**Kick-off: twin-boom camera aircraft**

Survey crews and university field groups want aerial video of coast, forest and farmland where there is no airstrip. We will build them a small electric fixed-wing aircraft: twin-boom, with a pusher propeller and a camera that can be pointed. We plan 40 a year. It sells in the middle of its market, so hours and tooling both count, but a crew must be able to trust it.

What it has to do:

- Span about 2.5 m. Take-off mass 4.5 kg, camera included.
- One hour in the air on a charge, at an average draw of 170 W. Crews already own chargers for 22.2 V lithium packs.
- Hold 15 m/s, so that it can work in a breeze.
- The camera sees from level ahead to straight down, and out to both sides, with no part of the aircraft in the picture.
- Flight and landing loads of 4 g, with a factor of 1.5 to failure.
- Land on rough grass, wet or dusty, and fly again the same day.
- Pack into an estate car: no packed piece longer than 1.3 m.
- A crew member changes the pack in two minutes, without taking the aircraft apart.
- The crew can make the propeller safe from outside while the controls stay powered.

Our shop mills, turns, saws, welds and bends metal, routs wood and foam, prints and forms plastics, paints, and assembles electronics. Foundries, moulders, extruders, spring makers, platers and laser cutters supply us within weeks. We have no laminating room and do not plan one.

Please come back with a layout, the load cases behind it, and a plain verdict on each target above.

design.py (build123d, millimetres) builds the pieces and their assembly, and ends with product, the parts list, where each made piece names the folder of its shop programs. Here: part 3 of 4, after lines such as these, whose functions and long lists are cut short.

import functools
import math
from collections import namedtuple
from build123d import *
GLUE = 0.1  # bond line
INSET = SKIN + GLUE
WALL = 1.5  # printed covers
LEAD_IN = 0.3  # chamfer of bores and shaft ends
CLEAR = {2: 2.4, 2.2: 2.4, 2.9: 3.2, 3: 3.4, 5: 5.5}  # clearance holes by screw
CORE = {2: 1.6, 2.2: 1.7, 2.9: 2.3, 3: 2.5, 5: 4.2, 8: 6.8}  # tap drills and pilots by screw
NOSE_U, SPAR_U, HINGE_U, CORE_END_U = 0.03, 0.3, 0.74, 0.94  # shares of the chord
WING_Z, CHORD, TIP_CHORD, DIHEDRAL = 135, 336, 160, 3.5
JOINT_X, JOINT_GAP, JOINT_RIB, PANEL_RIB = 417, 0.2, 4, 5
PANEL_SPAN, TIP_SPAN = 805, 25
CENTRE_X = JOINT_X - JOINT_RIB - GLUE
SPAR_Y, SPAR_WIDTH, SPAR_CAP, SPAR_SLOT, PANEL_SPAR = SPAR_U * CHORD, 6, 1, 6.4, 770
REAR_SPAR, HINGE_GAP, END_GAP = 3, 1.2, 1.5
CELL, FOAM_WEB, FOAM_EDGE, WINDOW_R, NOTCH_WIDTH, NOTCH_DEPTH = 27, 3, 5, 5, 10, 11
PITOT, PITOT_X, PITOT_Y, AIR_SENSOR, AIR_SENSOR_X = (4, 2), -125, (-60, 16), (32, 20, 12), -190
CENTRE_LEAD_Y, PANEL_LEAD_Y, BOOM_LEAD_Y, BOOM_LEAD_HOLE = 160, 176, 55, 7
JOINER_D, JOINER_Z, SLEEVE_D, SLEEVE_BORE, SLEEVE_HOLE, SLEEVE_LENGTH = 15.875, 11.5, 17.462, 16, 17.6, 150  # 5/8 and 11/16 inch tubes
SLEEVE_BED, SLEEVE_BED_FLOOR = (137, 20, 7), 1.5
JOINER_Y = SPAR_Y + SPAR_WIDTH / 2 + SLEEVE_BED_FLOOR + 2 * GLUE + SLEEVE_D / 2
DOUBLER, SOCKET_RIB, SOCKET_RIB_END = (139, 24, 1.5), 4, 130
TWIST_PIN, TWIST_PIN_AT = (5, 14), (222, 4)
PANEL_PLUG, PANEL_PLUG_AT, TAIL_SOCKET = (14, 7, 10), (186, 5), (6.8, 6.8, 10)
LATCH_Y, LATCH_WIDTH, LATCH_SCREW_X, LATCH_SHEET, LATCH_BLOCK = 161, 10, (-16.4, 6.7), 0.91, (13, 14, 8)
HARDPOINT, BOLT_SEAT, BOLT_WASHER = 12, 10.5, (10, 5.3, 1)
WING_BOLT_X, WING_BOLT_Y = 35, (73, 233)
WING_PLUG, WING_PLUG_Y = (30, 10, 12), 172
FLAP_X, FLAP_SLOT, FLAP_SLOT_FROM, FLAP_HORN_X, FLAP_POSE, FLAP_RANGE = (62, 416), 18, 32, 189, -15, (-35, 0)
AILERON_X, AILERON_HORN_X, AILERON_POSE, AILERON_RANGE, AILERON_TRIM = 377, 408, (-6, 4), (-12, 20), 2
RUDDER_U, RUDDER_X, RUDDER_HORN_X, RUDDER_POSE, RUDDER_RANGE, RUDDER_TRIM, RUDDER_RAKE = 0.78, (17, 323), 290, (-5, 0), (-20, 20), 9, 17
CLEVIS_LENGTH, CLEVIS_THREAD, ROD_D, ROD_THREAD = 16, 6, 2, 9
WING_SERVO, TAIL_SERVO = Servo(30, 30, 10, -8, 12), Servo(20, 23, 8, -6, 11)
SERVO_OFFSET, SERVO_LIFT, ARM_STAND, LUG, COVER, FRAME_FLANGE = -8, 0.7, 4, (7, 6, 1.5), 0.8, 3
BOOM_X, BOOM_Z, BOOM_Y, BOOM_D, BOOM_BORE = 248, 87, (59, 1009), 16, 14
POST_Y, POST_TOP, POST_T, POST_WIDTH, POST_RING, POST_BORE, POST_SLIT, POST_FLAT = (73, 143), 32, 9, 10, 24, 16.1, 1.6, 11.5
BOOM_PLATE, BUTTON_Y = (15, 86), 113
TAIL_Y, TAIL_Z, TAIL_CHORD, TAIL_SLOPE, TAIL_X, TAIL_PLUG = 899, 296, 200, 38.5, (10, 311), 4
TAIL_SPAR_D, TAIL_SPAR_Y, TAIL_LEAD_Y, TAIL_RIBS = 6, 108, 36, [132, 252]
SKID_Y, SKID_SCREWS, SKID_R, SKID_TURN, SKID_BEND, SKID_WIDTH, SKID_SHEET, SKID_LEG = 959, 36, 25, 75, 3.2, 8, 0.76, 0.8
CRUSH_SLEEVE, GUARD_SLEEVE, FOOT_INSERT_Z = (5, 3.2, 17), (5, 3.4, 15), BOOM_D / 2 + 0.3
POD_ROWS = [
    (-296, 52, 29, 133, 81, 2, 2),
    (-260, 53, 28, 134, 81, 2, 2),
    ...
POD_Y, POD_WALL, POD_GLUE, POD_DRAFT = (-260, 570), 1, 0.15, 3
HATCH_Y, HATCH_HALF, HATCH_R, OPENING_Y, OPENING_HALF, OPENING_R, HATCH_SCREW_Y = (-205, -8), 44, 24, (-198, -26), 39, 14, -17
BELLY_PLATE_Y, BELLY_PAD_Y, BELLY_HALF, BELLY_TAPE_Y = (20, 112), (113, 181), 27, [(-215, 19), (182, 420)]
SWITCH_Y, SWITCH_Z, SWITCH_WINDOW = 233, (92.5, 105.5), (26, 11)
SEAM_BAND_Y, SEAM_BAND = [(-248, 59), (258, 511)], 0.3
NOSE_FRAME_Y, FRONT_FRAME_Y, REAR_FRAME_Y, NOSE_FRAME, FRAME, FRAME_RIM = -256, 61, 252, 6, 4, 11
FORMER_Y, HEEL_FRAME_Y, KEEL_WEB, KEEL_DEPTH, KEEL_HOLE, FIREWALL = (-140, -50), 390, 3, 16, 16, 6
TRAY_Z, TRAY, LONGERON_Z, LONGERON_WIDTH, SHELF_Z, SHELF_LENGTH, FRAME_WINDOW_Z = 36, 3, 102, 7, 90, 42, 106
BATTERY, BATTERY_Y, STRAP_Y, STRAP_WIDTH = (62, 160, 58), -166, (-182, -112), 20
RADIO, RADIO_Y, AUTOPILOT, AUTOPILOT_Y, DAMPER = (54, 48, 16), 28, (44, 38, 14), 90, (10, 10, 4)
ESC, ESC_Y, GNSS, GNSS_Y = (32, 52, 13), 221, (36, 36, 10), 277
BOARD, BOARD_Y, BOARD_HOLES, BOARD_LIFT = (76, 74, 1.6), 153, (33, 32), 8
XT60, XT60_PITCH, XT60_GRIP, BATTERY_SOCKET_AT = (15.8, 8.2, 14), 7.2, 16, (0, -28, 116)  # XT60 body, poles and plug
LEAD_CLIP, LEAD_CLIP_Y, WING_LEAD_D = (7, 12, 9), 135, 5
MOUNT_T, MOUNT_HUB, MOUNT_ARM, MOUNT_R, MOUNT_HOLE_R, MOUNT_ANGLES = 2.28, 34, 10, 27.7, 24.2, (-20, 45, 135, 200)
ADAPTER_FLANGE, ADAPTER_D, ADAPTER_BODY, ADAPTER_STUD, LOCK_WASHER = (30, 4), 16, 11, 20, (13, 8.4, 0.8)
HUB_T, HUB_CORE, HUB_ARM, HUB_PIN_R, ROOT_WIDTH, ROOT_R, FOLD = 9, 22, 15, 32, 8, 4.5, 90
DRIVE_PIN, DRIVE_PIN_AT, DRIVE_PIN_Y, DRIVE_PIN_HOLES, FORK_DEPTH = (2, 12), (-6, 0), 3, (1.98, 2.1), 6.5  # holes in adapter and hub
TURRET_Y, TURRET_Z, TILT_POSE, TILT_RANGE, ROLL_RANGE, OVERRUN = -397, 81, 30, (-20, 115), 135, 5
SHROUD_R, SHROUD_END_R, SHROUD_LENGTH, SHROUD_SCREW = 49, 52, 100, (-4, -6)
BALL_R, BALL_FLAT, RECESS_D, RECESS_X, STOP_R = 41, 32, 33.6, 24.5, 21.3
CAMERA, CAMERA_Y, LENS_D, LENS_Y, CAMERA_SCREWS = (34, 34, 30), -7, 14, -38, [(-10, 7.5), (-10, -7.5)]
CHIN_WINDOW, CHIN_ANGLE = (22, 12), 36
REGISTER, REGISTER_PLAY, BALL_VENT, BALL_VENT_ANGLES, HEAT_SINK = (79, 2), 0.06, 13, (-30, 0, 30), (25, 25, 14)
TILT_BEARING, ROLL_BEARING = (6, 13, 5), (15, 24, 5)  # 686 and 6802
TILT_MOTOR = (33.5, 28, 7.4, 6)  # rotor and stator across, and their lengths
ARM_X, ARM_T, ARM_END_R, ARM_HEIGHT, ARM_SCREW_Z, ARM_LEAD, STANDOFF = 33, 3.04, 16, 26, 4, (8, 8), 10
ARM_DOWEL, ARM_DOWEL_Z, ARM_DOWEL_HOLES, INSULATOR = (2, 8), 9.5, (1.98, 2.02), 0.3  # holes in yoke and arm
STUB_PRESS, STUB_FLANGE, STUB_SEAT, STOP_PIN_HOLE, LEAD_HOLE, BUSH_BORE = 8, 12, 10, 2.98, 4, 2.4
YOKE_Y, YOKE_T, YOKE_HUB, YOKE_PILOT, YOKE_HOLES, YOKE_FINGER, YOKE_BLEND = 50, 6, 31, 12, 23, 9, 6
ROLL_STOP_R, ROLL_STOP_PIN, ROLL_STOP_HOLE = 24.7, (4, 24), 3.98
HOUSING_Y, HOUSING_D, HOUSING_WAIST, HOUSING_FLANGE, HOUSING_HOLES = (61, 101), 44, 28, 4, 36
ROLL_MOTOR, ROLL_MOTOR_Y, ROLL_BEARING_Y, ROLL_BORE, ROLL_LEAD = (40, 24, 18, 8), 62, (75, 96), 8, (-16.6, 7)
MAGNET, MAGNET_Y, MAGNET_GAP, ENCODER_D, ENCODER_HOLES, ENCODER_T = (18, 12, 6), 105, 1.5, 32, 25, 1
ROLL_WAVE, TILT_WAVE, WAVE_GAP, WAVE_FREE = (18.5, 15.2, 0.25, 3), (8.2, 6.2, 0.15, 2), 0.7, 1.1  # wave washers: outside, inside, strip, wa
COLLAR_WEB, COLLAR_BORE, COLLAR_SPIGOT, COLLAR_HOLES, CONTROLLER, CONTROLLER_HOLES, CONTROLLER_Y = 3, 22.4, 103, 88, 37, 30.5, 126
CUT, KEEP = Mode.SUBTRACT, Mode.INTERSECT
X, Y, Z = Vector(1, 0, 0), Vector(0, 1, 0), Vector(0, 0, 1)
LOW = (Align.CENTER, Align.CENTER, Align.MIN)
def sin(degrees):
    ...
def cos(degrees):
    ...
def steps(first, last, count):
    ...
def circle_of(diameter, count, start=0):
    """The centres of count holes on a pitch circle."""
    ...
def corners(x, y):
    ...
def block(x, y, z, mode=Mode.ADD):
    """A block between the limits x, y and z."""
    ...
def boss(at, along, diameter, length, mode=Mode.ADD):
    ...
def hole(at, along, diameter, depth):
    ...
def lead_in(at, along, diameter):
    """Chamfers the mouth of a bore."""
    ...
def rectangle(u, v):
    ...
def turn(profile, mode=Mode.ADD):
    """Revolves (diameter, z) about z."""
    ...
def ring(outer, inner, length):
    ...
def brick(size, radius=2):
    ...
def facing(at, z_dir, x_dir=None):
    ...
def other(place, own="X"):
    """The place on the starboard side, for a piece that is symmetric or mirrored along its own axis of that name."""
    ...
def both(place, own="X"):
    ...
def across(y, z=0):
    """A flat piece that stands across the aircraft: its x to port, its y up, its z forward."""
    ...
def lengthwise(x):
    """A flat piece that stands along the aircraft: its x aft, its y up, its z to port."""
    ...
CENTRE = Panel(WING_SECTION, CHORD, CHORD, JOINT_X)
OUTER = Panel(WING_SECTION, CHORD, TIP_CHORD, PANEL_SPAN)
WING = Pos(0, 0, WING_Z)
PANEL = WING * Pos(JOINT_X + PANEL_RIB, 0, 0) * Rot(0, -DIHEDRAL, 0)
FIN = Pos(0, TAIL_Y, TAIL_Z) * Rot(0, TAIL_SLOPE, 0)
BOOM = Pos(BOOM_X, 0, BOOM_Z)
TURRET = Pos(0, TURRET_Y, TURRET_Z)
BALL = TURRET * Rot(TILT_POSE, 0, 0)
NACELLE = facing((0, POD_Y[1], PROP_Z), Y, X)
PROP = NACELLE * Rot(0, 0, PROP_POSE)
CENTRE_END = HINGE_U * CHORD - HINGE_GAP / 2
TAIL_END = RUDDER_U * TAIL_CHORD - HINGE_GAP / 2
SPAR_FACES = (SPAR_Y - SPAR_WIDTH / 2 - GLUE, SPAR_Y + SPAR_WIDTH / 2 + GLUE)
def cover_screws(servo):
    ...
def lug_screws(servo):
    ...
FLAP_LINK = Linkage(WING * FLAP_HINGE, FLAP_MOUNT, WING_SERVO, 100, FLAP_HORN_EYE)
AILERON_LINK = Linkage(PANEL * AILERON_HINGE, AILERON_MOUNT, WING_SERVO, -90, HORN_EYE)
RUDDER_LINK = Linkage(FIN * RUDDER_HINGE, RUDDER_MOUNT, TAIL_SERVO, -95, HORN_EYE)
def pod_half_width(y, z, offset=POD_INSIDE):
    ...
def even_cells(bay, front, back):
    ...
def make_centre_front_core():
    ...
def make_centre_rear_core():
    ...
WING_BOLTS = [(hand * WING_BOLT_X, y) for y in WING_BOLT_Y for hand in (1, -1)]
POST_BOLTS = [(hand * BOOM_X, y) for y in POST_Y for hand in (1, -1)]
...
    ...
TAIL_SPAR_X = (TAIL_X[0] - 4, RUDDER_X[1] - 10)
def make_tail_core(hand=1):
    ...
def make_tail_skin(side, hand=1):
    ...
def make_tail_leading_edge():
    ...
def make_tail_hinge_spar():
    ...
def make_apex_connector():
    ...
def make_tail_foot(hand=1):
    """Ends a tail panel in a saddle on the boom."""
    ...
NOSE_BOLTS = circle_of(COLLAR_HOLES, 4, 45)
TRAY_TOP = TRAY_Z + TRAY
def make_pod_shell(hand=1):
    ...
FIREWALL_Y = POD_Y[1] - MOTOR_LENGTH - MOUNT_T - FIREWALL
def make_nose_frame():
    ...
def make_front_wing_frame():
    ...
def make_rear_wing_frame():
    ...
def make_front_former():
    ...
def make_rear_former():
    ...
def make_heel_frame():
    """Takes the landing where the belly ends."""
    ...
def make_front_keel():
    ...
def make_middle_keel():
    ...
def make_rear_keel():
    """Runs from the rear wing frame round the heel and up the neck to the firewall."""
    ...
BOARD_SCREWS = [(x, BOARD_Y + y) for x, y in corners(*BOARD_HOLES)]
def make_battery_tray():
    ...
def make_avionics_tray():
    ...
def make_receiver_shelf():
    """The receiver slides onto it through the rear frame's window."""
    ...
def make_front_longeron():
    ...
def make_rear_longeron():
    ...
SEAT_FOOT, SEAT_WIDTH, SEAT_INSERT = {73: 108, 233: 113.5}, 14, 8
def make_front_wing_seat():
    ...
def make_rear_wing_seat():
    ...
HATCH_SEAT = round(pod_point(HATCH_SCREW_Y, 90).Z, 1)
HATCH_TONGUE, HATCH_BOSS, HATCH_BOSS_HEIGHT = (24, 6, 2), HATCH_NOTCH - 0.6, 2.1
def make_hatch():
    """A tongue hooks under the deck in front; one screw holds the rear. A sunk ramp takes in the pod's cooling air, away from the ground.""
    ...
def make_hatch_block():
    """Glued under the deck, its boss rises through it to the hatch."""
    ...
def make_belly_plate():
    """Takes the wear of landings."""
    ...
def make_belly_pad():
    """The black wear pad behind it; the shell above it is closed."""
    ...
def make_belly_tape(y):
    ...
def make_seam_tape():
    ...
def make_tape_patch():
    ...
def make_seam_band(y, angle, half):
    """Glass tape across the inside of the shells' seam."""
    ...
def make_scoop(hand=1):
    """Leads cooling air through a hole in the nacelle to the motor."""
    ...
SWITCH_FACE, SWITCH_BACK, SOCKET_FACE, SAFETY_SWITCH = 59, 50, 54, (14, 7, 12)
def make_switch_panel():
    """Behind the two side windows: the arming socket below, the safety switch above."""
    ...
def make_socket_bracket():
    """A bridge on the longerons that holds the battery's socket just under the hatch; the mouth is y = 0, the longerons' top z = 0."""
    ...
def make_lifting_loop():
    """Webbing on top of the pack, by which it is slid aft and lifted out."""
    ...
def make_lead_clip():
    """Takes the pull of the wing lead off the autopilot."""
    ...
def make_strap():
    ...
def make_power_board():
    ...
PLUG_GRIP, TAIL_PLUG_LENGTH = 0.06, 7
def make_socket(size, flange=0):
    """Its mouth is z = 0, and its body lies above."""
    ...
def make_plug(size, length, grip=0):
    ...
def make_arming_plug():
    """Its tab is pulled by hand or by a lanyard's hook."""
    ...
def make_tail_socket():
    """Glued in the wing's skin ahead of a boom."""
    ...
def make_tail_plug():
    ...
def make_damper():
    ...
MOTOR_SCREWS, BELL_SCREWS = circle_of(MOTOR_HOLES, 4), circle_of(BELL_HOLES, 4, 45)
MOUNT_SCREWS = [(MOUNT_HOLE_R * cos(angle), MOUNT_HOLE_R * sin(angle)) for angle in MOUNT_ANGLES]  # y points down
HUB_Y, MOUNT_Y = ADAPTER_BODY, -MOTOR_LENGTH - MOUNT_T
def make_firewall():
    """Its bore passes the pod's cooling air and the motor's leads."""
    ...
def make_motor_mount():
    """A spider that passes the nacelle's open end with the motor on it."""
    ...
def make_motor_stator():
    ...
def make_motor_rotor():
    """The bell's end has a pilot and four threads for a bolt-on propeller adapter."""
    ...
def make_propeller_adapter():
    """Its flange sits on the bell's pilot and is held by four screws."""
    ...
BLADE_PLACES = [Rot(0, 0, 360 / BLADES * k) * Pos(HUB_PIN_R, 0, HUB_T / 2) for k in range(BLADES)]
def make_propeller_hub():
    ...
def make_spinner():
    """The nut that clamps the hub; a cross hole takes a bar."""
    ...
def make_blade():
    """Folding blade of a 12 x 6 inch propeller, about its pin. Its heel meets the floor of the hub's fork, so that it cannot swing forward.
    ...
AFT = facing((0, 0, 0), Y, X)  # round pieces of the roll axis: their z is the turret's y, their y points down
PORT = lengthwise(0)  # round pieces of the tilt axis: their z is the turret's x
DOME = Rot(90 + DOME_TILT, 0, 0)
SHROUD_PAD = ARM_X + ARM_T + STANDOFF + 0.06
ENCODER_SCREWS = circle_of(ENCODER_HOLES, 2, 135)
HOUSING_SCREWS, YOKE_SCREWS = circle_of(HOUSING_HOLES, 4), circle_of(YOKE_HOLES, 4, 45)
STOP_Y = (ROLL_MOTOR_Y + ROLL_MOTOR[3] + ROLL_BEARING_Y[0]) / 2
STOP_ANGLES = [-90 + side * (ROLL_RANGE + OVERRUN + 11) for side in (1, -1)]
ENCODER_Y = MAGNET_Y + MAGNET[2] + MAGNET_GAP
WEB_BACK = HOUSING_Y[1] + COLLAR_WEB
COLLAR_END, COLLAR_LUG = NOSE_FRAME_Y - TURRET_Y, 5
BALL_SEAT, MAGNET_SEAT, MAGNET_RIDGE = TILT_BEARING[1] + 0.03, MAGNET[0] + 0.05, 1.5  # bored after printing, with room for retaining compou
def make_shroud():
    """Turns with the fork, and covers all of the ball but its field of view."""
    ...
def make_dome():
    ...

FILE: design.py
def make_ball_half(hand=1):
    """Built about the tilt axis as z."""
    outer, width = BALL_SEAT, TILT_BEARING[2]
    side, lip = CAMERA[0] / 2, BALL_R - WALL
    with BuildPart() as part:
        with BuildSketch(Plane.XZ):
            with BuildLine():
                skin = RadiusArc((BALL_R, 0.05), (math.sqrt(BALL_R**2 - BALL_FLAT**2), BALL_FLAT), -BALL_R)
                inside = RadiusArc((lip, 0.05), (math.sqrt(lip**2 - (BALL_FLAT - 4) ** 2), BALL_FLAT - 4), -lip)
                Line(skin @ 0, inside @ 0)
                Polyline(skin @ 1, (RECESS_D / 2, BALL_FLAT), (RECESS_D / 2, RECESS_X), (outer / 2, RECESS_X), (outer / 2, RECESS_X - width),
                         (5, RECESS_X - width), (5, side + 0.5),
                         (outer / 2 + 2, side + 0.5), (outer / 2 + 2, RECESS_X - WALL), (RECESS_D / 2 + WALL, RECESS_X - WALL),
                         (RECESS_D / 2 + WALL, BALL_FLAT - 4), inside @ 1)
            make_face()
        revolve(axis=Axis.Z)
        lead_in((0, 0, RECESS_X), -Z, outer)
        if hand > 0:  # a machined lip enters the other half, and keeps both bearing seats in line
            spigot, depth = REGISTER[0] - REGISTER_PLAY, REGISTER[1]
            turn([(spigot - 2 * LEAD_IN, -depth), (spigot, LEAD_IN - depth), (spigot, 0.05), (spigot + 1, 0.05), (spigot + 1, 2), (spigot - 2.6, 2), (spigot - 2.6, -depth)])
        else:  # the register for that lip, and a ridge that centres the encoder's magnet
            hole((0, 0, 0), Z, REGISTER[0], REGISTER[1] + 0.3)
            turn(rectangle((MAGNET_SEAT, MAGNET_SEAT + 2.4), (RECESS_X, RECESS_X + MAGNET_RIDGE)))
        for y, z in CAMERA_SCREWS:
            boss((y, z, side), Z, 7.4, RECESS_X - side - 0.5)
            hole((y, z, side), Z, CLEAR[2], 10)
            hole((y, z, side + 3), Z, 4.4, 10)
        hole((-20, 0, 0), -X, LENS_D + 1, BALL_R)
        with BuildSketch(Plane((0, 0, 0), x_dir=(-sin(CHIN_ANGLE), cos(CHIN_ANGLE), 0), z_dir=(-cos(CHIN_ANGLE), -sin(CHIN_ANGLE), 0)).offset(BALL_R - 10)):
            RectangleRounded(*CHIN_WINDOW, 1.5)
        extrude(amount=12, mode=CUT)
        for angle in BALL_VENT_ANGLES:  # behind the heat sink; the chin window lets the air in
            out = Vector(cos(angle), sin(angle), 0.3).normalized()
            hole(out * (BALL_R - 6), out, BALL_VENT, 8)
        with BuildSketch(Plane.XY.offset(BALL_FLAT)):
            with BuildLine(mode=Mode.PRIVATE) as track:
                CenterArc((0, 0), STOP_R, -TILT_RANGE[1] - OVERRUN, TILT_RANGE[1] - TILT_RANGE[0] + 2 * OVERRUN)
            SlotArc(track.edge(), 3.6)
        extrude(amount=-2.6, mode=CUT)
    if hand > 0:
        return part.part
    with BuildPart() as image:
        mirror(part.part, about=Plane.XY)
    return image.part


def make_heat_sink():
    """Stuck on the camera's back."""
    width, length, height = HEAT_SINK
    with BuildPart() as part:
        Box(width, length, 2, align=LOW)
        with GridLocations((width - 1) / 5, 0, 6, 1):
            Box(1, length, height, align=LOW)
    return part.part


def make_camera():
    """A daylight camera with one lens: the clear dome passes no heat radiation."""
    with BuildPart() as part:
        with Locations((0, CAMERA_Y, 0)):
            Box(*CAMERA)
        boss((0, 0, 0), -Y, LENS_D, -LENS_Y)
        for hand in (1, -1):
            for y, z in CAMERA_SCREWS:
                hole((hand * CAMERA[0] / 2, y, z), X * -hand, 2, 4.5)
    return part.part


STUB_STEPS = [(TILT_BEARING[0] - 0.01, RECESS_X - TILT_BEARING[2]), (STUB_SEAT - 0.04, RECESS_X + WAVE_GAP), (STUB_FLANGE, ARM_X - 1),
              (STUB_PRESS + 0.04, ARM_X)]
STUB_END = ARM_X + 2.9


def stepped(sizes, end, bore):
    """The profile of a hollow shaft from its steps (diameter, start), chamfered at both ends."""
    profile = [(bore, sizes[0][1]), (sizes[0][0] - 2 * LEAD_IN, sizes[0][1]), (sizes[0][0], sizes[0][1] + LEAD_IN)]
    for (d0, _), (d1, z) in zip(sizes, sizes[1:]):
        profile += [(d0, z), (d1, z)]
    return profile + [(sizes[-1][0], end - LEAD_IN), (sizes[-1][0] - 2 * LEAD_IN, end), (bore, end)]


def make_tilt_stub():
    """Pressed into a fork arm; it carries a bearing, and on the port side the stator."""
    with BuildPart() as part:
        turn(stepped(STUB_STEPS, STUB_END, LEAD_HOLE))
    return part.part


ARM_SCREWS, ARM_DOWELS = ([(YOKE_Y + YOKE_T / 2, side * z) for side in (1, -1)] for z in (ARM_SCREW_Z, ARM_DOWEL_Z))


def make_fork_arm():
    """Two dowels locate it on the yoke."""
    with BuildPart() as part:
        with BuildSketch():
            Circle(ARM_END_R)
            Rectangle(YOKE_Y + YOKE_T + 1.5, ARM_HEIGHT, align=(Align.MIN, Align.CENTER))
            with Locations((37, 0)):
                RectangleRounded(20, ARM_HEIGHT - 8, 4, mode=CUT)
        extrude(amount=ARM_T / 2, both=True)
        for at, diameter in [((0, 0), STUB_PRESS), ((STOP_R, 0), STOP_PIN_HOLE), (SHROUD_SCREW, 3), (ARM_LEAD, LEAD_HOLE), *((at, 2) for at in ENCODER_SCREWS),
                             *((at, CLEAR[3]) for at in ARM_SCREWS), *((at, ARM_DOWEL_HOLES[1]) for at in ARM_DOWELS)]:
            hole((*at, -ARM_T), Z, diameter, 2 * ARM_T)
    return part.part


YOKE_TIP, YOKE_THREAD, YOKE_DOWEL_DEPTH = SHROUD_R - WALL + (SHROUD_END_R - SHROUD_R) * YOKE_Y / SHROUD_LENGTH - 0.4, 7, 6


def yoke_profile():
    """The sketch of the yoke: a bar between the fork arms, and two fingers that steady the shroud."""
    with BuildSketch() as sketch:
        Rectangle(2 * ARM_X, ARM_HEIGHT)
        Rectangle(YOKE_FINGER, 2 * YOKE_TIP)
        fillet([v for v in sketch.vertices() if abs(v.X) < YOKE_FINGER and abs(v.Y) < ARM_HEIGHT], YOKE_BLEND)
    return sketch.sketch


def make_yoke():
    with BuildPart() as part:
        extrude(yoke_profile(), amount=YOKE_T)
        for at, diameter in [((0, 0), YOKE_PILOT), ((0, -ROLL_STOP_R), ROLL_STOP_HOLE), *((at, CLEAR[3]) for at in YOKE_SCREWS)]:
            hole((*at, 0), Z, diameter, YOKE_T)
        lead_in((0, 0, YOKE_T), -Z, YOKE_PILOT)
        for x, y in corners(ARM_X, ARM_SCREW_Z):
            hole((x, y, YOKE_T / 2), X * -math.copysign(1, x), CORE[3], YOKE_THREAD + 2)
            hole((x, y, YOKE_T / 2), X * -math.copysign(1, x), 3, YOKE_THREAD)
        for x, y in corners(ARM_X, ARM_DOWEL_Z):
            hole((x, y, YOKE_T / 2), X * -math.copysign(1, x), ARM_DOWEL_HOLES[0], YOKE_DOWEL_DEPTH)
    return part.part


SHAFT_FACE, CLIP_Y, CLIP_GROOVE = YOKE_Y + YOKE_T, HOUSING_Y[1] + WAVE_GAP, (14.3, 1.1)  # DIN 471 for a 15 shaft
SHAFT_STEPS = [(YOKE_PILOT - 0.03, SHAFT_FACE - 3), (YOKE_HUB - 1, SHAFT_FACE), (19, SHAFT_FACE + 4), (ROLL_MOTOR[2] - 0.04, ROLL_MOTOR_Y),
               (17, ROLL_MOTOR_Y + ROLL_MOTOR[3]),
               (ROLL_BEARING[0] - 0.01, ROLL_BEARING_Y[0]), (CLIP_GROOVE[0], CLIP_Y - 0.1), (ROLL_BEARING[0] - 0.01, CLIP_Y + CLIP_GROOVE[1] - 0.1),
               (MAGNET[1] - 0.04, MAGNET_Y)]
ROLL_SHAFT_END = MAGNET_Y + MAGNET[2]


def make_roll_shaft():
    with BuildPart() as part:
        turn(stepped(SHAFT_STEPS, ROLL_SHAFT_END, ROLL_BORE))
        for x, y in YOKE_SCREWS:
            hole((x, y, SHAFT_FACE), Z, 3, 4)
    return part.part


def make_roll_housing():
    """Stator pocket in front; both bearings lie in one bore from the rear."""
    front, back = HOUSING_Y
    floor, seat, outer = ROLL_MOTOR_Y + ROLL_MOTOR[3], ROLL_BEARING_Y[0], ROLL_BEARING[1]
    with BuildPart() as part:
        turn([(ROLL_MOTOR[0] + 0.04, front + 0.3), (ROLL_MOTOR[0] + 0.64, front), (HOUSING_D, front), (HOUSING_D, seat + 0.5), (HOUSING_WAIST, seat + 0.5),
              (HOUSING_WAIST, back - HOUSING_FLANGE), (HOUSING_D, back - HOUSING_FLANGE),
              (HOUSING_D, back - 0.3), (HOUSING_D - 0.6, back), (outer + 0.6, back), (outer, back - 0.3), (outer, seat), (21, seat), (21, floor),
              (ROLL_MOTOR[0] + 0.04, floor)])
        for x, y in HOUSING_SCREWS:
            hole((x, y, back), -Z, 3, HOUSING_FLANGE)
        hole((*ROLL_LEAD, floor), Z, LEAD_HOLE, back - floor)
        for angle in STOP_ANGLES:
            radial = Vector(cos(angle), sin(angle), 0)
            hole(radial * HOUSING_D / 2 + Z * STOP_Y, -radial, CORE[3], 9)
            hole(radial * HOUSING_D / 2 + Z * STOP_Y, -radial, 3, 7)
    return part.part


def make_bearing_spacer():
    return ring(ROLL_BEARING[1] - 0.1, 21.4, ROLL_BEARING_Y[1] - ROLL_BEARING_Y[0] - ROLL_BEARING[2] - 0.05)


def make_collar():
    """The grey band: it carries the roll housing and the turret's boards, and its lip runs inside the shroud."""
    front, web, rim = HOUSING_Y[1], HOUSING_Y[1] - 1, POD_Y[0] - TURRET_Y - GLUE
    d0, d1, lip = 2 * POD_ROWS[0][1], 2 * POD_ROWS[1][1], 2 * (SHROUD_END_R - WALL) - 1.6
    with BuildPart() as part:
        turn([(COLLAR_BORE, front), (HOUSING_D + 0.3, front), (HOUSING_D + 0.3, front - 2), (HOUSING_D + 4, front - 2), (HOUSING_D + 4, web), (lip - 2.4, web),
              (lip - 2.4, front - 5), (lip, front - 5), (lip, front), (d0, front), (d1, rim),
              (COLLAR_SPIGOT, rim), (COLLAR_SPIGOT, COLLAR_END), (COLLAR_SPIGOT - 2.4, COLLAR_END), (COLLAR_SPIGOT - 2.4, rim - 2), (d1 - 2.6, rim - 3),
              (d0 - 2.4, WEB_BACK), (COLLAR_BORE, WEB_BACK)])
        for x, y in NOSE_BOLTS:
            boss((x * 1.02, y * 1.02, COLLAR_END), -Z, 12.4, COLLAR_LUG)
            hole((x, y, COLLAR_END), -Z, CLEAR[3], COLLAR_LUG)
            hole((x, y, front - 6), Z, 7, 12)
        for x, y in circle_of(74, 4):
            hole((x, y, web), Z, 18, WEB_BACK - web)
        for x, y in HOUSING_SCREWS:
            hole((x, y, front), Z, CLEAR[3], COLLAR_WEB)
        hole((*ROLL_LEAD, front), Z, LEAD_HOLE, COLLAR_WEB)
        for centres, diameter, end, screw in ((ENCODER_SCREWS, 4.8, ENCODER_Y, 2.2),
                                              (corners(CONTROLLER_HOLES / 2, CONTROLLER_HOLES / 2), 6.5, CONTROLLER_Y, 2.9)):
            for x, y in centres:
                boss((x, y, WEB_BACK - 1), Z, diameter, end - WEB_BACK + 1)
                hole((x, y, end), -Z, CORE[screw], min(10, end - WEB_BACK))
    return part.part


def encoder_disc(thickness):
    with BuildPart() as part:
        with BuildSketch():
            Circle(ENCODER_D / 2)
            Circle(STUB_FLANGE / 2 + 0.1, mode=CUT)
            with Locations(*ENCODER_SCREWS):
                Circle(1.2, mode=CUT)
            with Locations(ARM_LEAD):
                Circle(1.75, mode=CUT)
        extrude(amount=thickness)
    return part.part


def make_encoder_board():
    return encoder_disc(ENCODER_T)


def make_encoder_insulator():
    """Keeps the tilt encoder's copper off the fork arm."""
    return encoder_disc(INSULATOR)


def make_turret_controller():
    with BuildPart() as part:
        add(brick((CONTROLLER, CONTROLLER, 1.6)))
        block((-11, 11), (-11, 11), (0, 6))
        for x, y in corners(CONTROLLER_HOLES / 2, CONTROLLER_HOLES / 2):
            hole((x, y, 0), Z, CLEAR[2.9], 2)
    return part.part


# ---------------------------------------------------------------- standard parts

HEADS = {"ISO4762": {2: (3.8, 2), 3: (5.5, 3)}, "ISO7380": {3: (5.7, 1.65), 5: (9.5, 2.75)}, "ISO7045": {2: (4, 1.6)},
         "TAPPING": {2.2: (4.2, 1.8), 2.9: (5.5, 2.4)}}


@functools.cache
def make_screw(standard, diameter, length):
    head, height = HEADS[standard][diameter]
    crown = {"ISO4762": head - 0.5, "ISO7380": head * 0.45}.get(standard, head * 0.62)
    with BuildPart() as part:
        turn([(0, -length), (diameter * 0.75, -length), (diameter, 0.35 - length), (diameter, 0), (head, 0),
              (head, height * (0.9 if standard == "ISO4762" else 0.35)), (crown, height), (0, height)])
    return part.part


def make_pin(diameter, length):
    with BuildPart() as part:
        Cylinder(diameter / 2, length, align=LOW)
        chamfer(part.edges().filter_by(GeomType.CIRCLE), 0.3)
    return part.part


def make_insert(diameter, length):
    with BuildPart() as part:
        boss((0, 0, 0), -Z, diameter + 1, length)
        hole((0, 0, 0), -Z, diameter, length)
    return part.part


def make_nut(diameter, flats, height, collar=0):
    with BuildPart() as part:
        with BuildSketch():
            RegularPolygon(flats / 2, 6, major_radius=False)
        extrude(amount=height)
        boss((0, 0, 0), Z, flats - 0.3, height + collar)
        hole((0, 0, 0), Z, diameter, height + collar)
    return part.part


def make_lead_bush(length):
    """Its hole squeezes its wall by a sixth."""
    with BuildPart() as part:
        turn([(BUSH_BORE, -length), (LEAD_HOLE + 0.3, -length), (LEAD_HOLE + 0.3, 0), (LEAD_HOLE + 1.6, 0), (LEAD_HOLE + 1.6, 0.6), (BUSH_BORE, 0.6)])
    return part.part


def make_tee_nut():
    with BuildPart() as part:
        turn([(3, -5), (4.4, -5), (4.4, 0), (11, 0), (11, 1), (3, 1)])
    return part.part


def make_standoff(length, stud=0):
    with BuildPart() as part:
        with BuildSketch():
            RegularPolygon(5 / 2, 6, major_radius=False)
        extrude(amount=length)
        hole((0, 0, length), -Z, 3, length - (3 if stud else 0))
        if stud:
            boss((0, 0, 0), -Z, 3, stud)
    return part.part


def make_circlip():
    with BuildPart() as part:
        add(ring(18.7, CLIP_GROOVE[0], 1))
        for x in (2.4, -2.4):
            boss((x, 8.6, 0), Z, 3.6, 1)
            hole((x, 8.6, 0), Z, 1.7, 1)
        block((-0.8, 0.8), (0, 12), (0, 1), CUT)
    return part.part


def make_wave_washer(outer, inner, strip, waves):
    """At its free height, about the middle of the gap that presses it."""
    height = lambda angle: WAVE_GAP / 2 - strip / 2 + (WAVE_FREE - strip) / 2 * cos(waves * angle)
    edges = [Edge.make_spline([(d / 2 * cos(a), d / 2 * sin(a), height(a)) for a in steps(0, 360, 36)[:-1]], periodic=True, parameters=steps(0, 1, 36))
             for d in (inner, outer)]
    with BuildPart() as part:
        add(Solid.extrude(Face.make_surface_from_curves(*edges), Z * strip))
    return part.part


def bearing_rings(size, split_d):
    bore, outer, width = size
    return ring(split_d, bore, width), ring(outer, split_d + 0.1, width)


# ---------------------------------------------------------------- assembly

def pair(link, pose):
    """The places of surface, servo arm and pushrod, each for port and starboard."""
    port, starboard = (link.places(angle) for angle in pose)
    return [[a, other(b, own)] for a, b, own in zip(port, starboard, "XZX")]


def on_mount(link, place, own):
    return both(link.hinge * link.mount * place, own)

def servo_places(link):
    return on_mount(link, Pos(SERVO_OFFSET, 0, SERVO_LIFT + link.servo.z / 2), "Z")


def servo_screws(link):
    """Two screws in the lugs and four in the cover of each servo."""
    lugs = [Pos(x, y, SERVO_LIFT + (link.servo.z - LUG[2]) / 2) for x, y in lug_screws(link.servo)]
    places = [link.hinge * link.mount * place * UPSIDE_DOWN for place in lugs + [Pos(x, y, -COVER) for x, y in cover_screws(link.servo)]]
    return places + [other(place) for place in places]


def clevis_places(link, rods):
    return [rod * end for rod in rods for end in (Location(), Pos(0, link.length(), 0) * Rot(0, 0, 180))]


def tape_place(link, surface_plan):
    return link.hinge * Pos((surface_plan[0][0] + surface_plan[1][0]) / 2, 0, 0)


def radial(angle, diameter, z):
    out = Vector(cos(angle), sin(angle), 0)
    return facing(out * diameter / 2 + Z * z, out)


UPSIDE_DOWN, ALONG_ROD = Rot(180, 0, 0), Pos(0, ROD_START, 0) * AFT
LINKS = {"flap": (FLAP_LINK, (FLAP_POSE, FLAP_POSE), FLAP_RANGE), "aileron": (AILERON_LINK, AILERON_POSE, AILERON_RANGE),
         "ruddervator": (RUDDER_LINK, RUDDER_POSE, RUDDER_RANGE)}
POSED = [pair(link, pose) for link, pose, _ in LINKS.values()]
(FLAPS, FLAP_ARMS, FLAP_RODS), (AILERONS, AILERON_ARMS, AILERON_RODS), (RUDDERS, RUDDER_ARMS, RUDDER_RODS) = POSED
CLEVISES = clevis_places(FLAP_LINK, FLAP_RODS) + clevis_places(AILERON_LINK, AILERON_RODS) + clevis_places(RUDDER_LINK, RUDDER_RODS)
FLAP = FLAPS[0] * FLAP_AXIS
ROLL = TURRET * AFT
HUB = PROP * Pos(0, 0, HUB_Y)
JOINER = facing((JOINT_X, JOINER_Y, WING_Z + JOINER_Z), X)
PANEL_JOINT = Pos(JOINT_X, PANEL_PLUG_AT[0], WING_Z + PANEL_PLUG_AT[1]) * facing((0, 0, 0), -X, Y)
WING_SOCKET = WING * CENTRE.hinge(0, WING_PLUG_Y / CHORD) * Pos(0, 0, INSET - WING_PLUG[2] / 2)
ARMING_SOCKET = facing((SOCKET_FACE, SWITCH_Y, SWITCH_Z[0]), -X, Y)
BATTERY_SOCKET = facing(BATTERY_SOCKET_AT, Y, X)
TAIL_JOINT = WING * facing(CENTRE.at(-1, BOOM_X, BOOM_LEAD_Y / CHORD), (0, -CENTRE.slope(-1, BOOM_LEAD_Y / CHORD), 1), X)
DOUBLER_Y = JOINER_Y + SLEEVE_D / 2 + GLUE + DOUBLER[2] / 2
TILT_ENCODER, ROLL_ENCODER = TURRET * lengthwise(INSULATOR - ARM_X), TURRET * across(ENCODER_Y + ENCODER_T) * Rot(0, 0, 90)
POWER_BOARD = Pos(0, BOARD_Y, TRAY_TOP + BOARD_LIFT)
AIR_SENSOR_BACK = even_cells((0, 1), NOSE_U * CHORD + GLUE + FOAM_EDGE, SPAR_FACES[0] - FOAM_WEB)[0][2][1] - GLUE  # on the first web
AIR_SENSOR_AT = WING * Pos(AIR_SENSOR_X, AIR_SENSOR_BACK - AIR_SENSOR[1] / 2, -AIR_SENSOR[2] / 2)
LEAD_CLIP_AT = Pos(LONGERON_WIDTH / 2 + 0.5 - pod_half_width(LEAD_CLIP_Y, LONGERON_Z), LEAD_CLIP_Y, LONGERON_Z + TRAY)
SLEEVE_BEDS = [facing((x, SPAR_FACES[1], WING_Z + JOINER_Z), Y, X) for x in (CENTRE_X - DOUBLER[0] / 2, JOINT_X + PANEL_RIB + 1.2 + SLEEVE_BED[0] / 2)]
BUSH_AT = lambda name, bolts: [Pos(x, y, WING_Z + bush_top(y) - BUSH_LENGTHS[name]) for x, y in bolts]
LOOP_AT, BATTERY_TOP = sum(STRAP_Y) / 2, TRAY_TOP + BATTERY[2]
SIDES = (1, -1)

if __name__ == "__main__":
    tilt_inner, tilt_outer = bearing_rings(TILT_BEARING, 8.2)
    roll_inner, roll_outer = bearing_rings(ROLL_BEARING, 17.9)
    aileron_span, rudder_span = (surface.plan[1][0] - surface.plan[0][0] for surface in (AILERON, RUDDER))
    button = functools.partial(make_screw, "ISO7380")
    copies = lambda piece, places: [place * piece for place in places]

    assembly = Compound(children=[
        WING * make_centre_bottom_skin(),  # Centre bottom skin-1
        WING * make_centre_top_skin(),  # Centre top skin-1
        WING * make_centre_front_core(),  # Centre front core-1
        WING * make_centre_rear_core(),  # Centre rear core-1
        WING * make_centre_leading_edge(),  # Centre leading edge-1
        WING * across(SPAR_Y) * make_centre_spar(),  # Centre spar-1
        *copies(make_spar_cap(2 * CENTRE_X), [WING * place for place in cap_places(CENTRE, (-CENTRE_X, CENTRE_X))]),  # Centre spar cap
        WING * across(CENTRE_END - REAR_SPAR / 2) * make_flap_hinge_spar(),  # Flap hinge spar-1
        *copies(make_front_hardpoint(), [WING * lengthwise(hand * x) for x in (WING_BOLT_X, BOOM_X) for hand in SIDES]),  # Front hardpoint
        *copies(make_boom_hardpoint(), both(WING * lengthwise(BOOM_X), "Z")),  # Boom hardpoint
        *copies(make_rear_hardpoint(), both(WING * lengthwise(WING_BOLT_X), "Z")),  # Rear hardpoint
        *copies(make_post_bush(), BUSH_AT("Post bush", POST_BOLTS)),  # Post bush
        *copies(make_front_wing_bush(), BUSH_AT("Front wing bush", WING_BOLTS[:2])),  # Front wing bush
        *copies(make_rear_wing_bush(), BUSH_AT("Rear wing bush", WING_BOLTS[2:])),  # Rear wing bush
        *copies(ring(*BOLT_WASHER), [Pos(x, y, WING_Z + bush_top(y)) for x, y in POST_BOLTS + WING_BOLTS]),  # Bolt washer
        *copies(make_centre_joint_rib(), both(WING * lengthwise(JOINT_X - JOINT_RIB / 2), "Z")),  # Centre joint rib
        *copies(make_centre_socket_rib(), both(WING * lengthwise(CENTRE_X - SOCKET_X), "Z")),  # Centre socket rib
        *copies(make_spar_doubler(), both(WING * Pos(CENTRE_X - DOUBLER[0] / 2, 0, 0) * across(DOUBLER_Y, 6)) + both(PANEL * Pos(GLUE + DOUBLER[0] / 2, 0, 0) * across(DOUBLER_Y, 5))),  # Spar doubler
        *copies(make_sleeve_bed(), [side for place in SLEEVE_BEDS for side in both(place)]),  # Sleeve bed
        *copies(make_joiner_sleeve(), both(JOINER * Pos(0, 0, -SLEEVE_LENGTH)) + both(JOINER * Pos(0, 0, JOINT_GAP))),  # Joiner sleeve
        *copies(ring(JOINER_D, JOINER_D - 2, 2 * SLEEVE_LENGTH - 2), both(JOINER * Pos(0, 0, 1 - SLEEVE_LENGTH))),  # Wing joiner
        *copies(make_pin(*TWIST_PIN), both(WING * lengthwise(JOINT_X + PANEL_RIB - 0.5 - TWIST_PIN[1]) * Pos(*TWIST_PIN_AT))),  # Anti-twist pin
        *copies(make_socket(PANEL_PLUG), both(PANEL_JOINT)),  # Panel socket
        *copies(make_plug(PANEL_PLUG, PANEL_PLUG[2]), both(PANEL_JOINT)),  # Panel plug
        *copies(make_latch_block(), [place for side in LATCH_SIDES for place in both(side * Pos(0, 0, INSET))]),  # Latch block
        *copies(make_panel_latch(), both(LATCH, "Y")),  # Panel latch
        *copies(button(3, 8), [place for side in LATCH_SIDES for place in both(side * Pos(0, 0, -LATCH_SHEET) * UPSIDE_DOWN)]),  # Latch screw, locking patch
        *copies(make_insert(3, 6), [place for side in LATCH_SIDES for place in both(side * Pos(0, 0, INSET) * UPSIDE_DOWN)]),  # Latch insert
        WING_SOCKET * make_socket(WING_PLUG, WING_PLUG[2] / 2),  # Wing socket-1
        WING_SOCKET * make_plug(WING_PLUG, 10, PLUG_GRIP),  # Wing plug-1
        *copies(make_tail_socket(), both(TAIL_JOINT)),  # Tail socket
        *copies(make_tail_plug(), both(TAIL_JOINT)),  # Tail plug
        facing((PITOT_X, PITOT_Y[0], WING_Z), Y) * make_pitot_tube(),  # Pitot tube-1
        AIR_SENSOR_AT * brick(AIR_SENSOR),  # Airspeed sensor-1

        PANEL * make_panel_skin(-1),  # Port bottom skin-1
        other(PANEL) * make_panel_skin(-1, -1),  # Starboard bottom skin-1
        PANEL * make_panel_skin(1),  # Port top skin-1
        other(PANEL) * make_panel_skin(1, -1),  # Starboard top skin-1
        PANEL * make_panel_core(),  # Port panel core-1
        other(PANEL) * make_panel_core(-1),  # Starboard panel core-1
        PANEL * make_panel_leading_edge(),  # Port leading edge-1
        other(PANEL) * make_panel_leading_edge(-1),  # Starboard leading edge-1
        WING * Pos(JOINT_X + JOINT_GAP, 0, 0) * make_panel_root_rib(),  # Port root rib-1
        WING * Pos(-JOINT_X - JOINT_GAP, 0, 0) * make_panel_root_rib(-1),  # Starboard root rib-1
        PANEL * Pos(PANEL_SPAN + GLUE, 0, 0) * make_tip_block(),  # Port tip block-1
        other(PANEL * Pos(PANEL_SPAN + GLUE, 0, 0)) * make_tip_block(-1),  # Starboard tip block-1
        *copies(make_panel_spar(), both(PANEL * across(SPAR_Y), "Z")),  # Panel spar
        *copies(make_spar_cap(PANEL_SPAR - 1), [side for place in cap_places(OUTER, (GLUE, PANEL_SPAR)) for side in both(PANEL * place)]),  # Panel spar cap
        *copies(make_panel_socket_rib(), both(PANEL * lengthwise(GLUE + SOCKET_X), "Z")),  # Panel socket rib
        *copies(make_aileron_hinge_spar(), both(PANEL * AILERON_SPAR, "Z")),  # Aileron hinge spar

        *copies(make_flap_core(), [place * FLAP_CORE for place in both(FLAP, "Z")]),  # Flap core
        *copies(make_flap_skin(), [place for skin in FLAP_SKINS for place in both(FLAPS[0] * skin, "Z")]),  # Flap skin
        *copies(make_flap_spar(), both(FLAP * across(REAR_SPAR / 2), "Z")),  # Flap spar
        *copies(make_flap_horn(), both(FLAP)),  # Flap horn
        AILERONS[0] * make_aileron(),  # Port aileron-1
        AILERONS[1] * make_aileron(-1),  # Starboard aileron-1
        RUDDERS[0] * make_ruddervator(),  # Port ruddervator-1
        RUDDERS[1] * make_ruddervator(-1),  # Starboard ruddervator-1
        *copies(make_control_horn(), AILERONS + RUDDERS),  # Control horn
        *copies(make_hinge_tape(FLAP_X[1] - FLAP_X[0], FLAP_POSE), both(FLAP_LINK.hinge * Pos(sum(FLAP_SPAN) / 2 - 2, 0, 0))),  # Flap hinge tape
        tape_place(AILERON_LINK, AILERON.plan) * make_hinge_tape(aileron_span, AILERON_POSE[0]),  # Port aileron tape-1
        other(tape_place(AILERON_LINK, AILERON.plan)) * make_hinge_tape(aileron_span, AILERON_POSE[1]),  # Starboard aileron tape-1
        tape_place(RUDDER_LINK, RUDDER.plan) * make_hinge_tape(rudder_span, RUDDER_POSE[0]),  # Port ruddervator tape-1
        other(tape_place(RUDDER_LINK, RUDDER.plan)) * make_hinge_tape(rudder_span, RUDDER_POSE[1]),  # Starboard ruddervator tape-1
        *copies(make_wing_servo_frame(), on_mount(FLAP_LINK, Location(), "Y") + on_mount(AILERON_LINK, Location(), "Y")),  # Wing servo frame
        *copies(make_tail_servo_frame(), on_mount(RUDDER_LINK, Location(), "Y")),  # Tail servo frame
        *copies(make_servo(WING_SERVO), servo_places(FLAP_LINK) + servo_places(AILERON_LINK)),  # Wing servo
        *copies(make_servo_arm(WING_SERVO), FLAP_ARMS + AILERON_ARMS),  # Wing servo arm
        *copies(make_servo(TAIL_SERVO), servo_places(RUDDER_LINK)),  # Tail servo
        *copies(make_servo_arm(TAIL_SERVO), RUDDER_ARMS),  # Tail servo arm
        *copies(make_flap_servo_cover(), on_mount(FLAP_LINK, Pos(0, 0, -COVER / 2), "Z")),  # Flap servo cover
        *copies(make_aileron_servo_cover(), on_mount(AILERON_LINK, Pos(0, 0, -COVER / 2), "Z")),  # Aileron servo cover
        *copies(make_tail_servo_cover(), on_mount(RUDDER_LINK, Pos(0, 0, -COVER / 2), "Z")),  # Tail servo cover
        *copies(make_screw("TAPPING", 2.2, 6.5), servo_screws(FLAP_LINK) + servo_screws(AILERON_LINK) + servo_screws(RUDDER_LINK)),  # Servo screw
        *copies(make_flap_pushrod(), [rod * ALONG_ROD for rod in FLAP_RODS]),  # Flap pushrod
        *copies(make_aileron_pushrod(), [rod * ALONG_ROD for rod in AILERON_RODS]),  # Aileron pushrod
        *copies(make_tail_pushrod(), [rod * ALONG_ROD for rod in RUDDER_RODS]),  # Ruddervator pushrod
        *copies(make_clevis(), CLEVISES),  # Clevis
        *copies(make_nut(ROD_D, 4, 1.6), [place * facing((0, CLEVIS_LENGTH, 0), Y, Z) for place in CLEVISES]),  # Clevis lock nut

        *copies(make_boom(), both(BOOM)),  # Boom
        *copies(make_boom_plate(), both(Pos(BOOM_X, 0, 0))),  # Boom plate
        *copies(make_boom_post(), [place for y in POST_Y for place in both(BOOM * across(y), "Z")]),  # Boom post
        *copies(button(5, 45), [Pos(x, y, WING_Z + bolt_seat(y)) for x, y in POST_BOLTS]),  # Post bolt, thread lock
        *copies(button(3, 25), [place for y in POST_Y for place in both(BOOM * Pos(0, y, -POST_FLAT) * UPSIDE_DOWN)]),  # Boom clamp screw, thread lock
        *copies(make_boom_button(), both(BOOM * Pos(0, BUTTON_Y, BOOM_D / 2))),  # Boom button
        *copies(ring(*GUARD_SLEEVE), [place for y in POST_Y for place in both(BOOM * Pos(0, y, -GUARD_SLEEVE[2] / 2))]),  # Guard sleeve
        Pos(0, TAIL_Y, TAIL_Z) * make_apex_connector(),  # Apex connector-1
        FIN * make_tail_foot(),  # Port tail foot-1
        other(FIN) * make_tail_foot(-1),  # Starboard tail foot-1
        FIN * make_tail_core(),  # Port tail core-1
        other(FIN) * make_tail_core(-1),  # Starboard tail core-1
        FIN * make_tail_skin(-1),  # Port tail inner skin-1
        other(FIN) * make_tail_skin(-1, -1),  # Starboard tail inner skin-1
        *copies(make_tail_skin(1), [FIN, other(FIN * Pos(sum(TAIL_X), 0, 0))]),  # Tail outer skin
        *copies(make_tail_leading_edge(), both(FIN, "Z")),  # Tail leading edge
        *copies(make_tail_hinge_spar(), both(FIN * across(TAIL_END - REAR_SPAR / 2), "Z")),  # Tail hinge spar
        *copies(ring(TAIL_SPAR_D, TAIL_SPAR_D - 2, TAIL_SPAR_X[1] - TAIL_SPAR_X[0]), both(FIN * lengthwise(TAIL_SPAR_X[0]) * Pos(TAIL_SPAR_Y, 0, 0))),  # Tail spar
        *copies(ring(*CRUSH_SLEEVE), [place for y in SKID_HOLES for place in both(BOOM * Pos(0, y, SKID_Z))]),  # Crush sleeve
        *copies(make_skid(), both(BOOM * facing((0, SKID_Y, SKID_Z), Z, Y))),  # Tail skid
        *copies(make_insert(3, 6), [place for y in SKID_HOLES for place in both(BOOM * Pos(0, y, FOOT_INSERT_Z) * UPSIDE_DOWN)]),  # Foot insert
        *copies(button(3, 25), [place for y in SKID_HOLES for place in both(BOOM * Pos(0, y, SKID_Z - SKID_SHEET) * UPSIDE_DOWN)]),  # Skid screw, thread lock

        make_pod_shell(),  # Port pod shell-1
        make_pod_shell(-1),  # Starboard pod shell-1
        make_seam_band(SEAM_BAND_Y[0], -90, 7),  # Front keel band-1
        make_seam_band(SEAM_BAND_Y[1], -90, 10),  # Rear keel band-1
        make_seam_band(SEAM_BAND_Y[1], 90, 20),  # Spine band-1
        across(NOSE_FRAME_Y + NOSE_FRAME / 2) * make_nose_frame(),  # Nose frame-1
        across(FIREWALL_Y + FIREWALL / 2) * make_firewall(),  # Firewall-1
        *copies(make_tee_nut(), [facing((x, NOSE_FRAME_Y + NOSE_FRAME, TURRET_Z + z), Y) for x, z in NOSE_BOLTS] + [NACELLE * Pos(x, y, MOUNT_Y - FIREWALL) * UPSIDE_DOWN for x, y in MOUNT_SCREWS]),  # Tee nut
        across(FRONT_FRAME_Y + FRAME / 2) * make_front_wing_frame(),  # Front wing frame-1
        across(REAR_FRAME_Y + FRAME / 2) * make_rear_wing_frame(),  # Rear wing frame-1
        across(FORMER_Y[0]) * make_front_former(),  # Front former-1
        across(FORMER_Y[1]) * make_rear_former(),  # Rear former-1
        across(HEEL_FRAME_Y) * make_heel_frame(),  # Heel frame-1
        lengthwise(0) * make_front_keel(),  # Front keel-1
        lengthwise(0) * make_middle_keel(),  # Middle keel-1
        lengthwise(0) * make_rear_keel(),  # Rear keel-1
        Pos(0, 0, TRAY_Z + TRAY / 2) * make_battery_tray(),  # Battery tray-1
        Pos(0, 0, TRAY_Z + TRAY / 2) * make_avionics_tray(),  # Avionics tray-1
        Pos(0, 0, SHELF_Z + TRAY / 2) * make_receiver_shelf(),  # Receiver shelf-1
        *copies(make_front_longeron(), both(Pos(0, 0, LONGERON_Z + TRAY / 2), "Z")),  # Front longeron
        *copies(make_rear_longeron(), both(Pos(0, 0, LONGERON_Z + TRAY / 2), "Z")),  # Rear longeron
        make_front_wing_seat(),  # Front wing seat-1
        make_rear_wing_seat(),  # Rear wing seat-1
        *copies(make_insert(5, SEAT_INSERT), [Pos(x, y, SEAT_FOOT[y]) * UPSIDE_DOWN for x, y in WING_BOLTS]),  # Seat insert
        *copies(button(5, 45), [Pos(x, y, WING_Z + bolt_seat(y)) for x, y in WING_BOLTS[:2]]),  # Front wing bolt, locking patch
        *copies(button(5, 30), [Pos(x, y, WING_Z + bolt_seat(y)) for x, y in WING_BOLTS[2:]]),  # Rear wing bolt, locking patch
        make_hatch(),  # Hatch-1
        make_hatch_block(),  # Hatch block-1
        Pos(0, HATCH_SCREW_Y, HATCH_SEAT) * make_insert(3, 6),  # Hatch insert-1
        Pos(0, HATCH_SCREW_Y, HATCH_SEAT + HATCH_BOSS_HEIGHT) * button(3, 8),  # Hatch screw, locking patch-1
        make_belly_plate(),  # Belly plate-1
        make_belly_pad(),  # Belly pad-1
        make_belly_tape(BELLY_TAPE_Y[0]),  # Front keel tape-1
        make_belly_tape(BELLY_TAPE_Y[1]),  # Rear keel tape-1
        make_seam_tape(),  # Seam tape-1
        make_tape_patch(),  # Tape patch-1
        make_scoop(),  # Port scoop-1
        make_scoop(-1),  # Starboard scoop-1
        make_switch_panel(),  # Switch panel-1
        ARMING_SOCKET * make_socket(XT60),  # Arming socket-1
        ARMING_SOCKET * make_arming_plug(),  # Arming plug-1
        facing((SWITCH_FACE, SWITCH_Y, SWITCH_Z[1]), -X, Y) * brick(SAFETY_SWITCH, 1),  # Safety switch-1
        Pos(0, BATTERY_Y, TRAY_TOP) * brick(BATTERY, 4),  # Battery-1
        Pos(0, LOOP_AT, BATTERY_TOP) * make_lifting_loop(),  # Lifting loop-1
        Pos(*BATTERY_SOCKET_AT[:2], LONGERON_Z + TRAY) * make_socket_bracket(),  # Socket bracket-1
        LEAD_CLIP_AT * make_lead_clip(),  # Lead clip-1
        BATTERY_SOCKET * make_socket(XT60),  # Battery socket-1
        BATTERY_SOCKET * make_plug(XT60, XT60_GRIP, PLUG_GRIP),  # Battery plug-1
        *copies(make_strap(), [Pos(0, y, 0) for y in STRAP_Y]),  # Battery strap
        Pos(0, RADIO_Y, TRAY_TOP) * brick(RADIO, 3),  # Radio-1
        *copies(make_damper(), [Pos(x, AUTOPILOT_Y + y, TRAY_TOP) for x, y in corners(16, 13)]),  # Autopilot damper
        Pos(0, AUTOPILOT_Y, TRAY_TOP + DAMPER[2]) * brick(AUTOPILOT, 3),  # Autopilot-1
        Pos(0, ESC_Y, TRAY_TOP) * brick(ESC, 3),  # Motor controller-1
        Pos(0, GNSS_Y, SHELF_Z + TRAY) * brick(GNSS, 6),  # Satellite receiver-1
        POWER_BOARD * make_power_board(),  # Power board-1
        *copies(make_standoff(BOARD_LIFT), [Pos(x, y, TRAY_TOP) for x, y in BOARD_SCREWS]),  # Board standoff
        *copies(button(3, 6), [Pos(x, y, TRAY_Z) * UPSIDE_DOWN for x, y in BOARD_SCREWS] + [POWER_BOARD * Pos(x, y, BOARD[2]) for x, y in corners(*BOARD_HOLES)]),  # Board screw, thread lock

        NACELLE * Pos(0, 0, MOUNT_Y) * make_motor_mount(),  # Motor mount-1
        NACELLE * make_motor_stator(),  # Propeller motor stator-1
        PROP * make_motor_rotor(),  # Propeller motor rotor-1
        *copies(button(3, 8), [NACELLE * Pos(x, y, MOUNT_Y) * UPSIDE_DOWN for x, y in MOTOR_SCREWS]),  # Motor screw, thread lock
        *copies(make_screw("ISO4762", 3, 10), [NACELLE * Pos(x, y, MOUNT_Y + MOUNT_T) for x, y in MOUNT_SCREWS]),  # Mount screw, thread lock
        PROP * make_propeller_adapter(),  # Propeller adapter-1
        *copies(make_screw("ISO4762", 3, 8), [PROP * Pos(x, y, ADAPTER_FLANGE[1]) for x, y in BELL_SCREWS]),  # Adapter screw, thread lock
        PROP * Pos(*DRIVE_PIN_AT, DRIVE_PIN_Y) * make_pin(*DRIVE_PIN),  # Drive pin-1
        HUB * make_propeller_hub(),  # Propeller hub-1
        HUB * Pos(0, 0, HUB_T) * ring(*LOCK_WASHER),  # Spinner washer-1
        HUB * Pos(0, 0, HUB_T + LOCK_WASHER[2]) * make_spinner(),  # Spinner-1
        *copies(make_blade(), [HUB * place for place in BLADE_PLACES]),  # Propeller blade
        *copies(make_screw("ISO4762", 3, 20), [HUB * place * facing((0, -HUB_ARM / 2, 0), -Y) for place in BLADE_PLACES]),  # Blade pin
        *copies(make_nut(3, 5.5, 2.4, collar=1.6), [HUB * place * facing((0, HUB_ARM / 2, 0), Y) for place in BLADE_PLACES]),  # Blade nut

        ROLL * make_collar(),  # Turret collar-1
        *copies(make_screw("ISO4762", 3, 12), [ROLL * Pos(x, y, COLLAR_END - COLLAR_LUG) * UPSIDE_DOWN for x, y in NOSE_BOLTS]),  # Collar screw, thread lock
        ROLL * make_roll_housing(),  # Roll housing-1
        *copies(button(3, 6), [ROLL * Pos(x, y, WEB_BACK) for x, y in HOUSING_SCREWS]),  # Housing screw, thread lock
        ROLL * Pos(*ROLL_LEAD, WEB_BACK) * make_lead_bush(WEB_BACK - ROLL_MOTOR_Y - ROLL_MOTOR[3] - 0.5),  # Housing lead sleeve-1
        *copies(make_screw("ISO4762", 3, 6), [ROLL * radial(angle, HOUSING_D, STOP_Y) for angle in STOP_ANGLES]),  # Roll stop screw, thread lock
        ROLL * Pos(0, 0, ROLL_MOTOR_Y) * ring(ROLL_MOTOR[0], ROLL_MOTOR[1] + 0.8, ROLL_MOTOR[3]),  # Roll motor stator-1
        ROLL * Pos(0, 0, ROLL_MOTOR_Y) * ring(*ROLL_MOTOR[1:]),  # Roll motor rotor-1
        *copies(roll_outer, [ROLL * Pos(0, 0, y) for y in ROLL_BEARING_Y]),  # Roll bearing outer ring
        *copies(roll_inner, [ROLL * Pos(0, 0, y) for y in ROLL_BEARING_Y]),  # Roll bearing inner ring
        ROLL * Pos(0, 0, ROLL_BEARING_Y[0] + ROLL_BEARING[2]) * make_bearing_spacer(),  # Bearing spacer-1
        ROLL * make_roll_shaft(),  # Roll shaft-1
        ROLL * Pos(0, 0, HOUSING_Y[1]) * make_wave_washer(*ROLL_WAVE),  # Roll wave washer-1
        ROLL * Pos(0, 0, CLIP_Y) * make_circlip(),  # Roll circlip-1
        *copies(ring(*MAGNET), [ROLL * Pos(0, 0, MAGNET_Y), BALL * lengthwise(-RECESS_X - MAGNET[2])]),  # Encoder magnet
        *copies(make_encoder_board(), [ROLL_ENCODER, TILT_ENCODER]),  # Encoder board
        TURRET * lengthwise(-ARM_X) * make_encoder_insulator(),  # Encoder insulator-1
        *copies(make_screw("TAPPING", 2.2, 6.5), [ROLL * Pos(x, y, ENCODER_Y + ENCODER_T) for x, y in ENCODER_SCREWS]),  # Roll encoder screw

        *copies(make_screw("ISO7045", 2, 4), [TILT_ENCODER * Pos(x, y, ENCODER_T) for x, y in ENCODER_SCREWS]),  # Tilt encoder screw, thread lock
        ROLL * Pos(0, 0, CONTROLLER_Y) * make_turret_controller(),  # Turret controller-1
        *copies(make_screw("TAPPING", 2.9, 9.5), [ROLL * Pos(x, y, CONTROLLER_Y + 1.6) for x, y in corners(CONTROLLER_HOLES / 2, CONTROLLER_HOLES / 2)]),  # Controller screw
        ROLL * Pos(0, 0, YOKE_Y) * make_yoke(),  # Yoke-1
        *copies(button(3, 10), [ROLL * Pos(x, y, YOKE_Y) * UPSIDE_DOWN for x, y in YOKE_SCREWS]),  # Yoke screw, thread lock
        ROLL * Pos(0, -ROLL_STOP_R, YOKE_Y) * make_pin(*ROLL_STOP_PIN),  # Roll stop pin-1
        *copies(make_fork_arm(), both(TURRET * lengthwise(ARM_X + ARM_T / 2), "Z")),  # Fork arm
        *copies(button(3, 8), [place for y, z in ARM_SCREWS for place in both(TURRET * facing((ARM_X + ARM_T, y, z), X))]),  # Arm screw, thread lock
        *copies(make_pin(*ARM_DOWEL), [place for y, z in ARM_DOWELS for place in both(TURRET * facing((ARM_X + ARM_T - ARM_DOWEL[1], y, z), X))]),  # Arm dowel
        *copies(make_lead_bush(ARM_T), [*both(TURRET * facing((ARM_X + ARM_T, *ARM_LEAD), X)), TURRET * facing((-STUB_END, 0, 0), -X)]),  # Arm grommet
        *copies(make_tilt_stub(), both(TURRET * PORT)),  # Tilt stub
        *copies(make_pin(3, 6), both(TURRET * facing((ARM_X - 3, STOP_R, 0), X))),  # Tilt stop pin
        *copies(tilt_inner, both(TURRET * lengthwise(RECESS_X - TILT_BEARING[2]))),  # Tilt bearing inner ring
        *copies(make_wave_washer(*TILT_WAVE), both(TURRET * lengthwise(RECESS_X))),  # Tilt wave washer
        *copies(tilt_outer, both(TURRET * lengthwise(RECESS_X - TILT_BEARING[2]))),  # Tilt bearing outer ring
        TURRET * lengthwise(ARM_X - 1 - TILT_MOTOR[3]) * ring(TILT_MOTOR[1], STUB_SEAT, TILT_MOTOR[3]),  # Tilt motor stator-1
        TURRET * lengthwise(RECESS_X) * ring(TILT_MOTOR[0], TILT_MOTOR[1] + 0.6, TILT_MOTOR[2]),  # Tilt motor rotor-1
        BALL * PORT * make_ball_half(),  # Port ball half-1
        BALL * PORT * make_ball_half(-1),  # Starboard ball half-1
        BALL * make_camera(),  # Camera-1
        BALL * facing((0, CAMERA_Y + CAMERA[1] / 2, 0), Y, X) * make_heat_sink(),  # Heat sink-1
        *copies(make_screw("ISO4762", 2, 6), [place for y, z in CAMERA_SCREWS for place in both(BALL * facing((CAMERA[0] / 2 + 3, y, z), X))]),  # Camera screw, thread lock
        *copies(make_standoff(STANDOFF, 3), both(TURRET * facing((ARM_X + ARM_T, *SHROUD_SCREW), X))),  # Shroud standoff
        TURRET * make_shroud(),  # Nose shroud-1
        TURRET * DOME * make_dome(),  # Nose window-1
        *copies(button(3, 6), both(TURRET * facing((SHROUD_PAD + WALL, *SHROUD_SCREW), X))),  # Shroud screw, thread lock
    ])

    # ------------------------------------------------------------ pieces

    def made(material, finish, *names, **words):
        return {name: {"folder": name.lower().replace(" ", "_"), "material": material, "finish": finish, **words} for name in names}

    def hands(*names):
        return [f"{side} {name}" for name in names for side in ("Port", "Starboard")]

    def bought(name, *names, **words):
        return {piece: {"bought": name, **words} for piece in names}

    def tapped(diameter, pitch, *holes, male=False):
        return [{"male": male, "d": diameter, "pitch": pitch, "from": list(start), "to": list(end)} for start, end in holes]

    AMBER, WHITE, BLACK, GREY = "#c98a2e paint", "#e4e0d2 paint", "black plastic", "#8b8d92 paint"
    ALUMINIUM = "aluminium 6061-T6"
    CARBON = {"material": "carbon fibre", "finish": "black plastic"}
    TAPES = {"material": "fabric", "flexible": True}
    rod_threads = lambda link: tapped(2, 0.4, *(((0, 0, end), (0, 0, abs(end - ROD_THREAD))) for end in (0, link.length() - 2 * ROD_START)), male=True)
    WING_SERVO_NAME = "digital wing servo 30 x 30 x 10, 6 V 1 A, 0.75 N m, 0.14 s, 250:1 metal gears, potentiometer, plug-in lead"
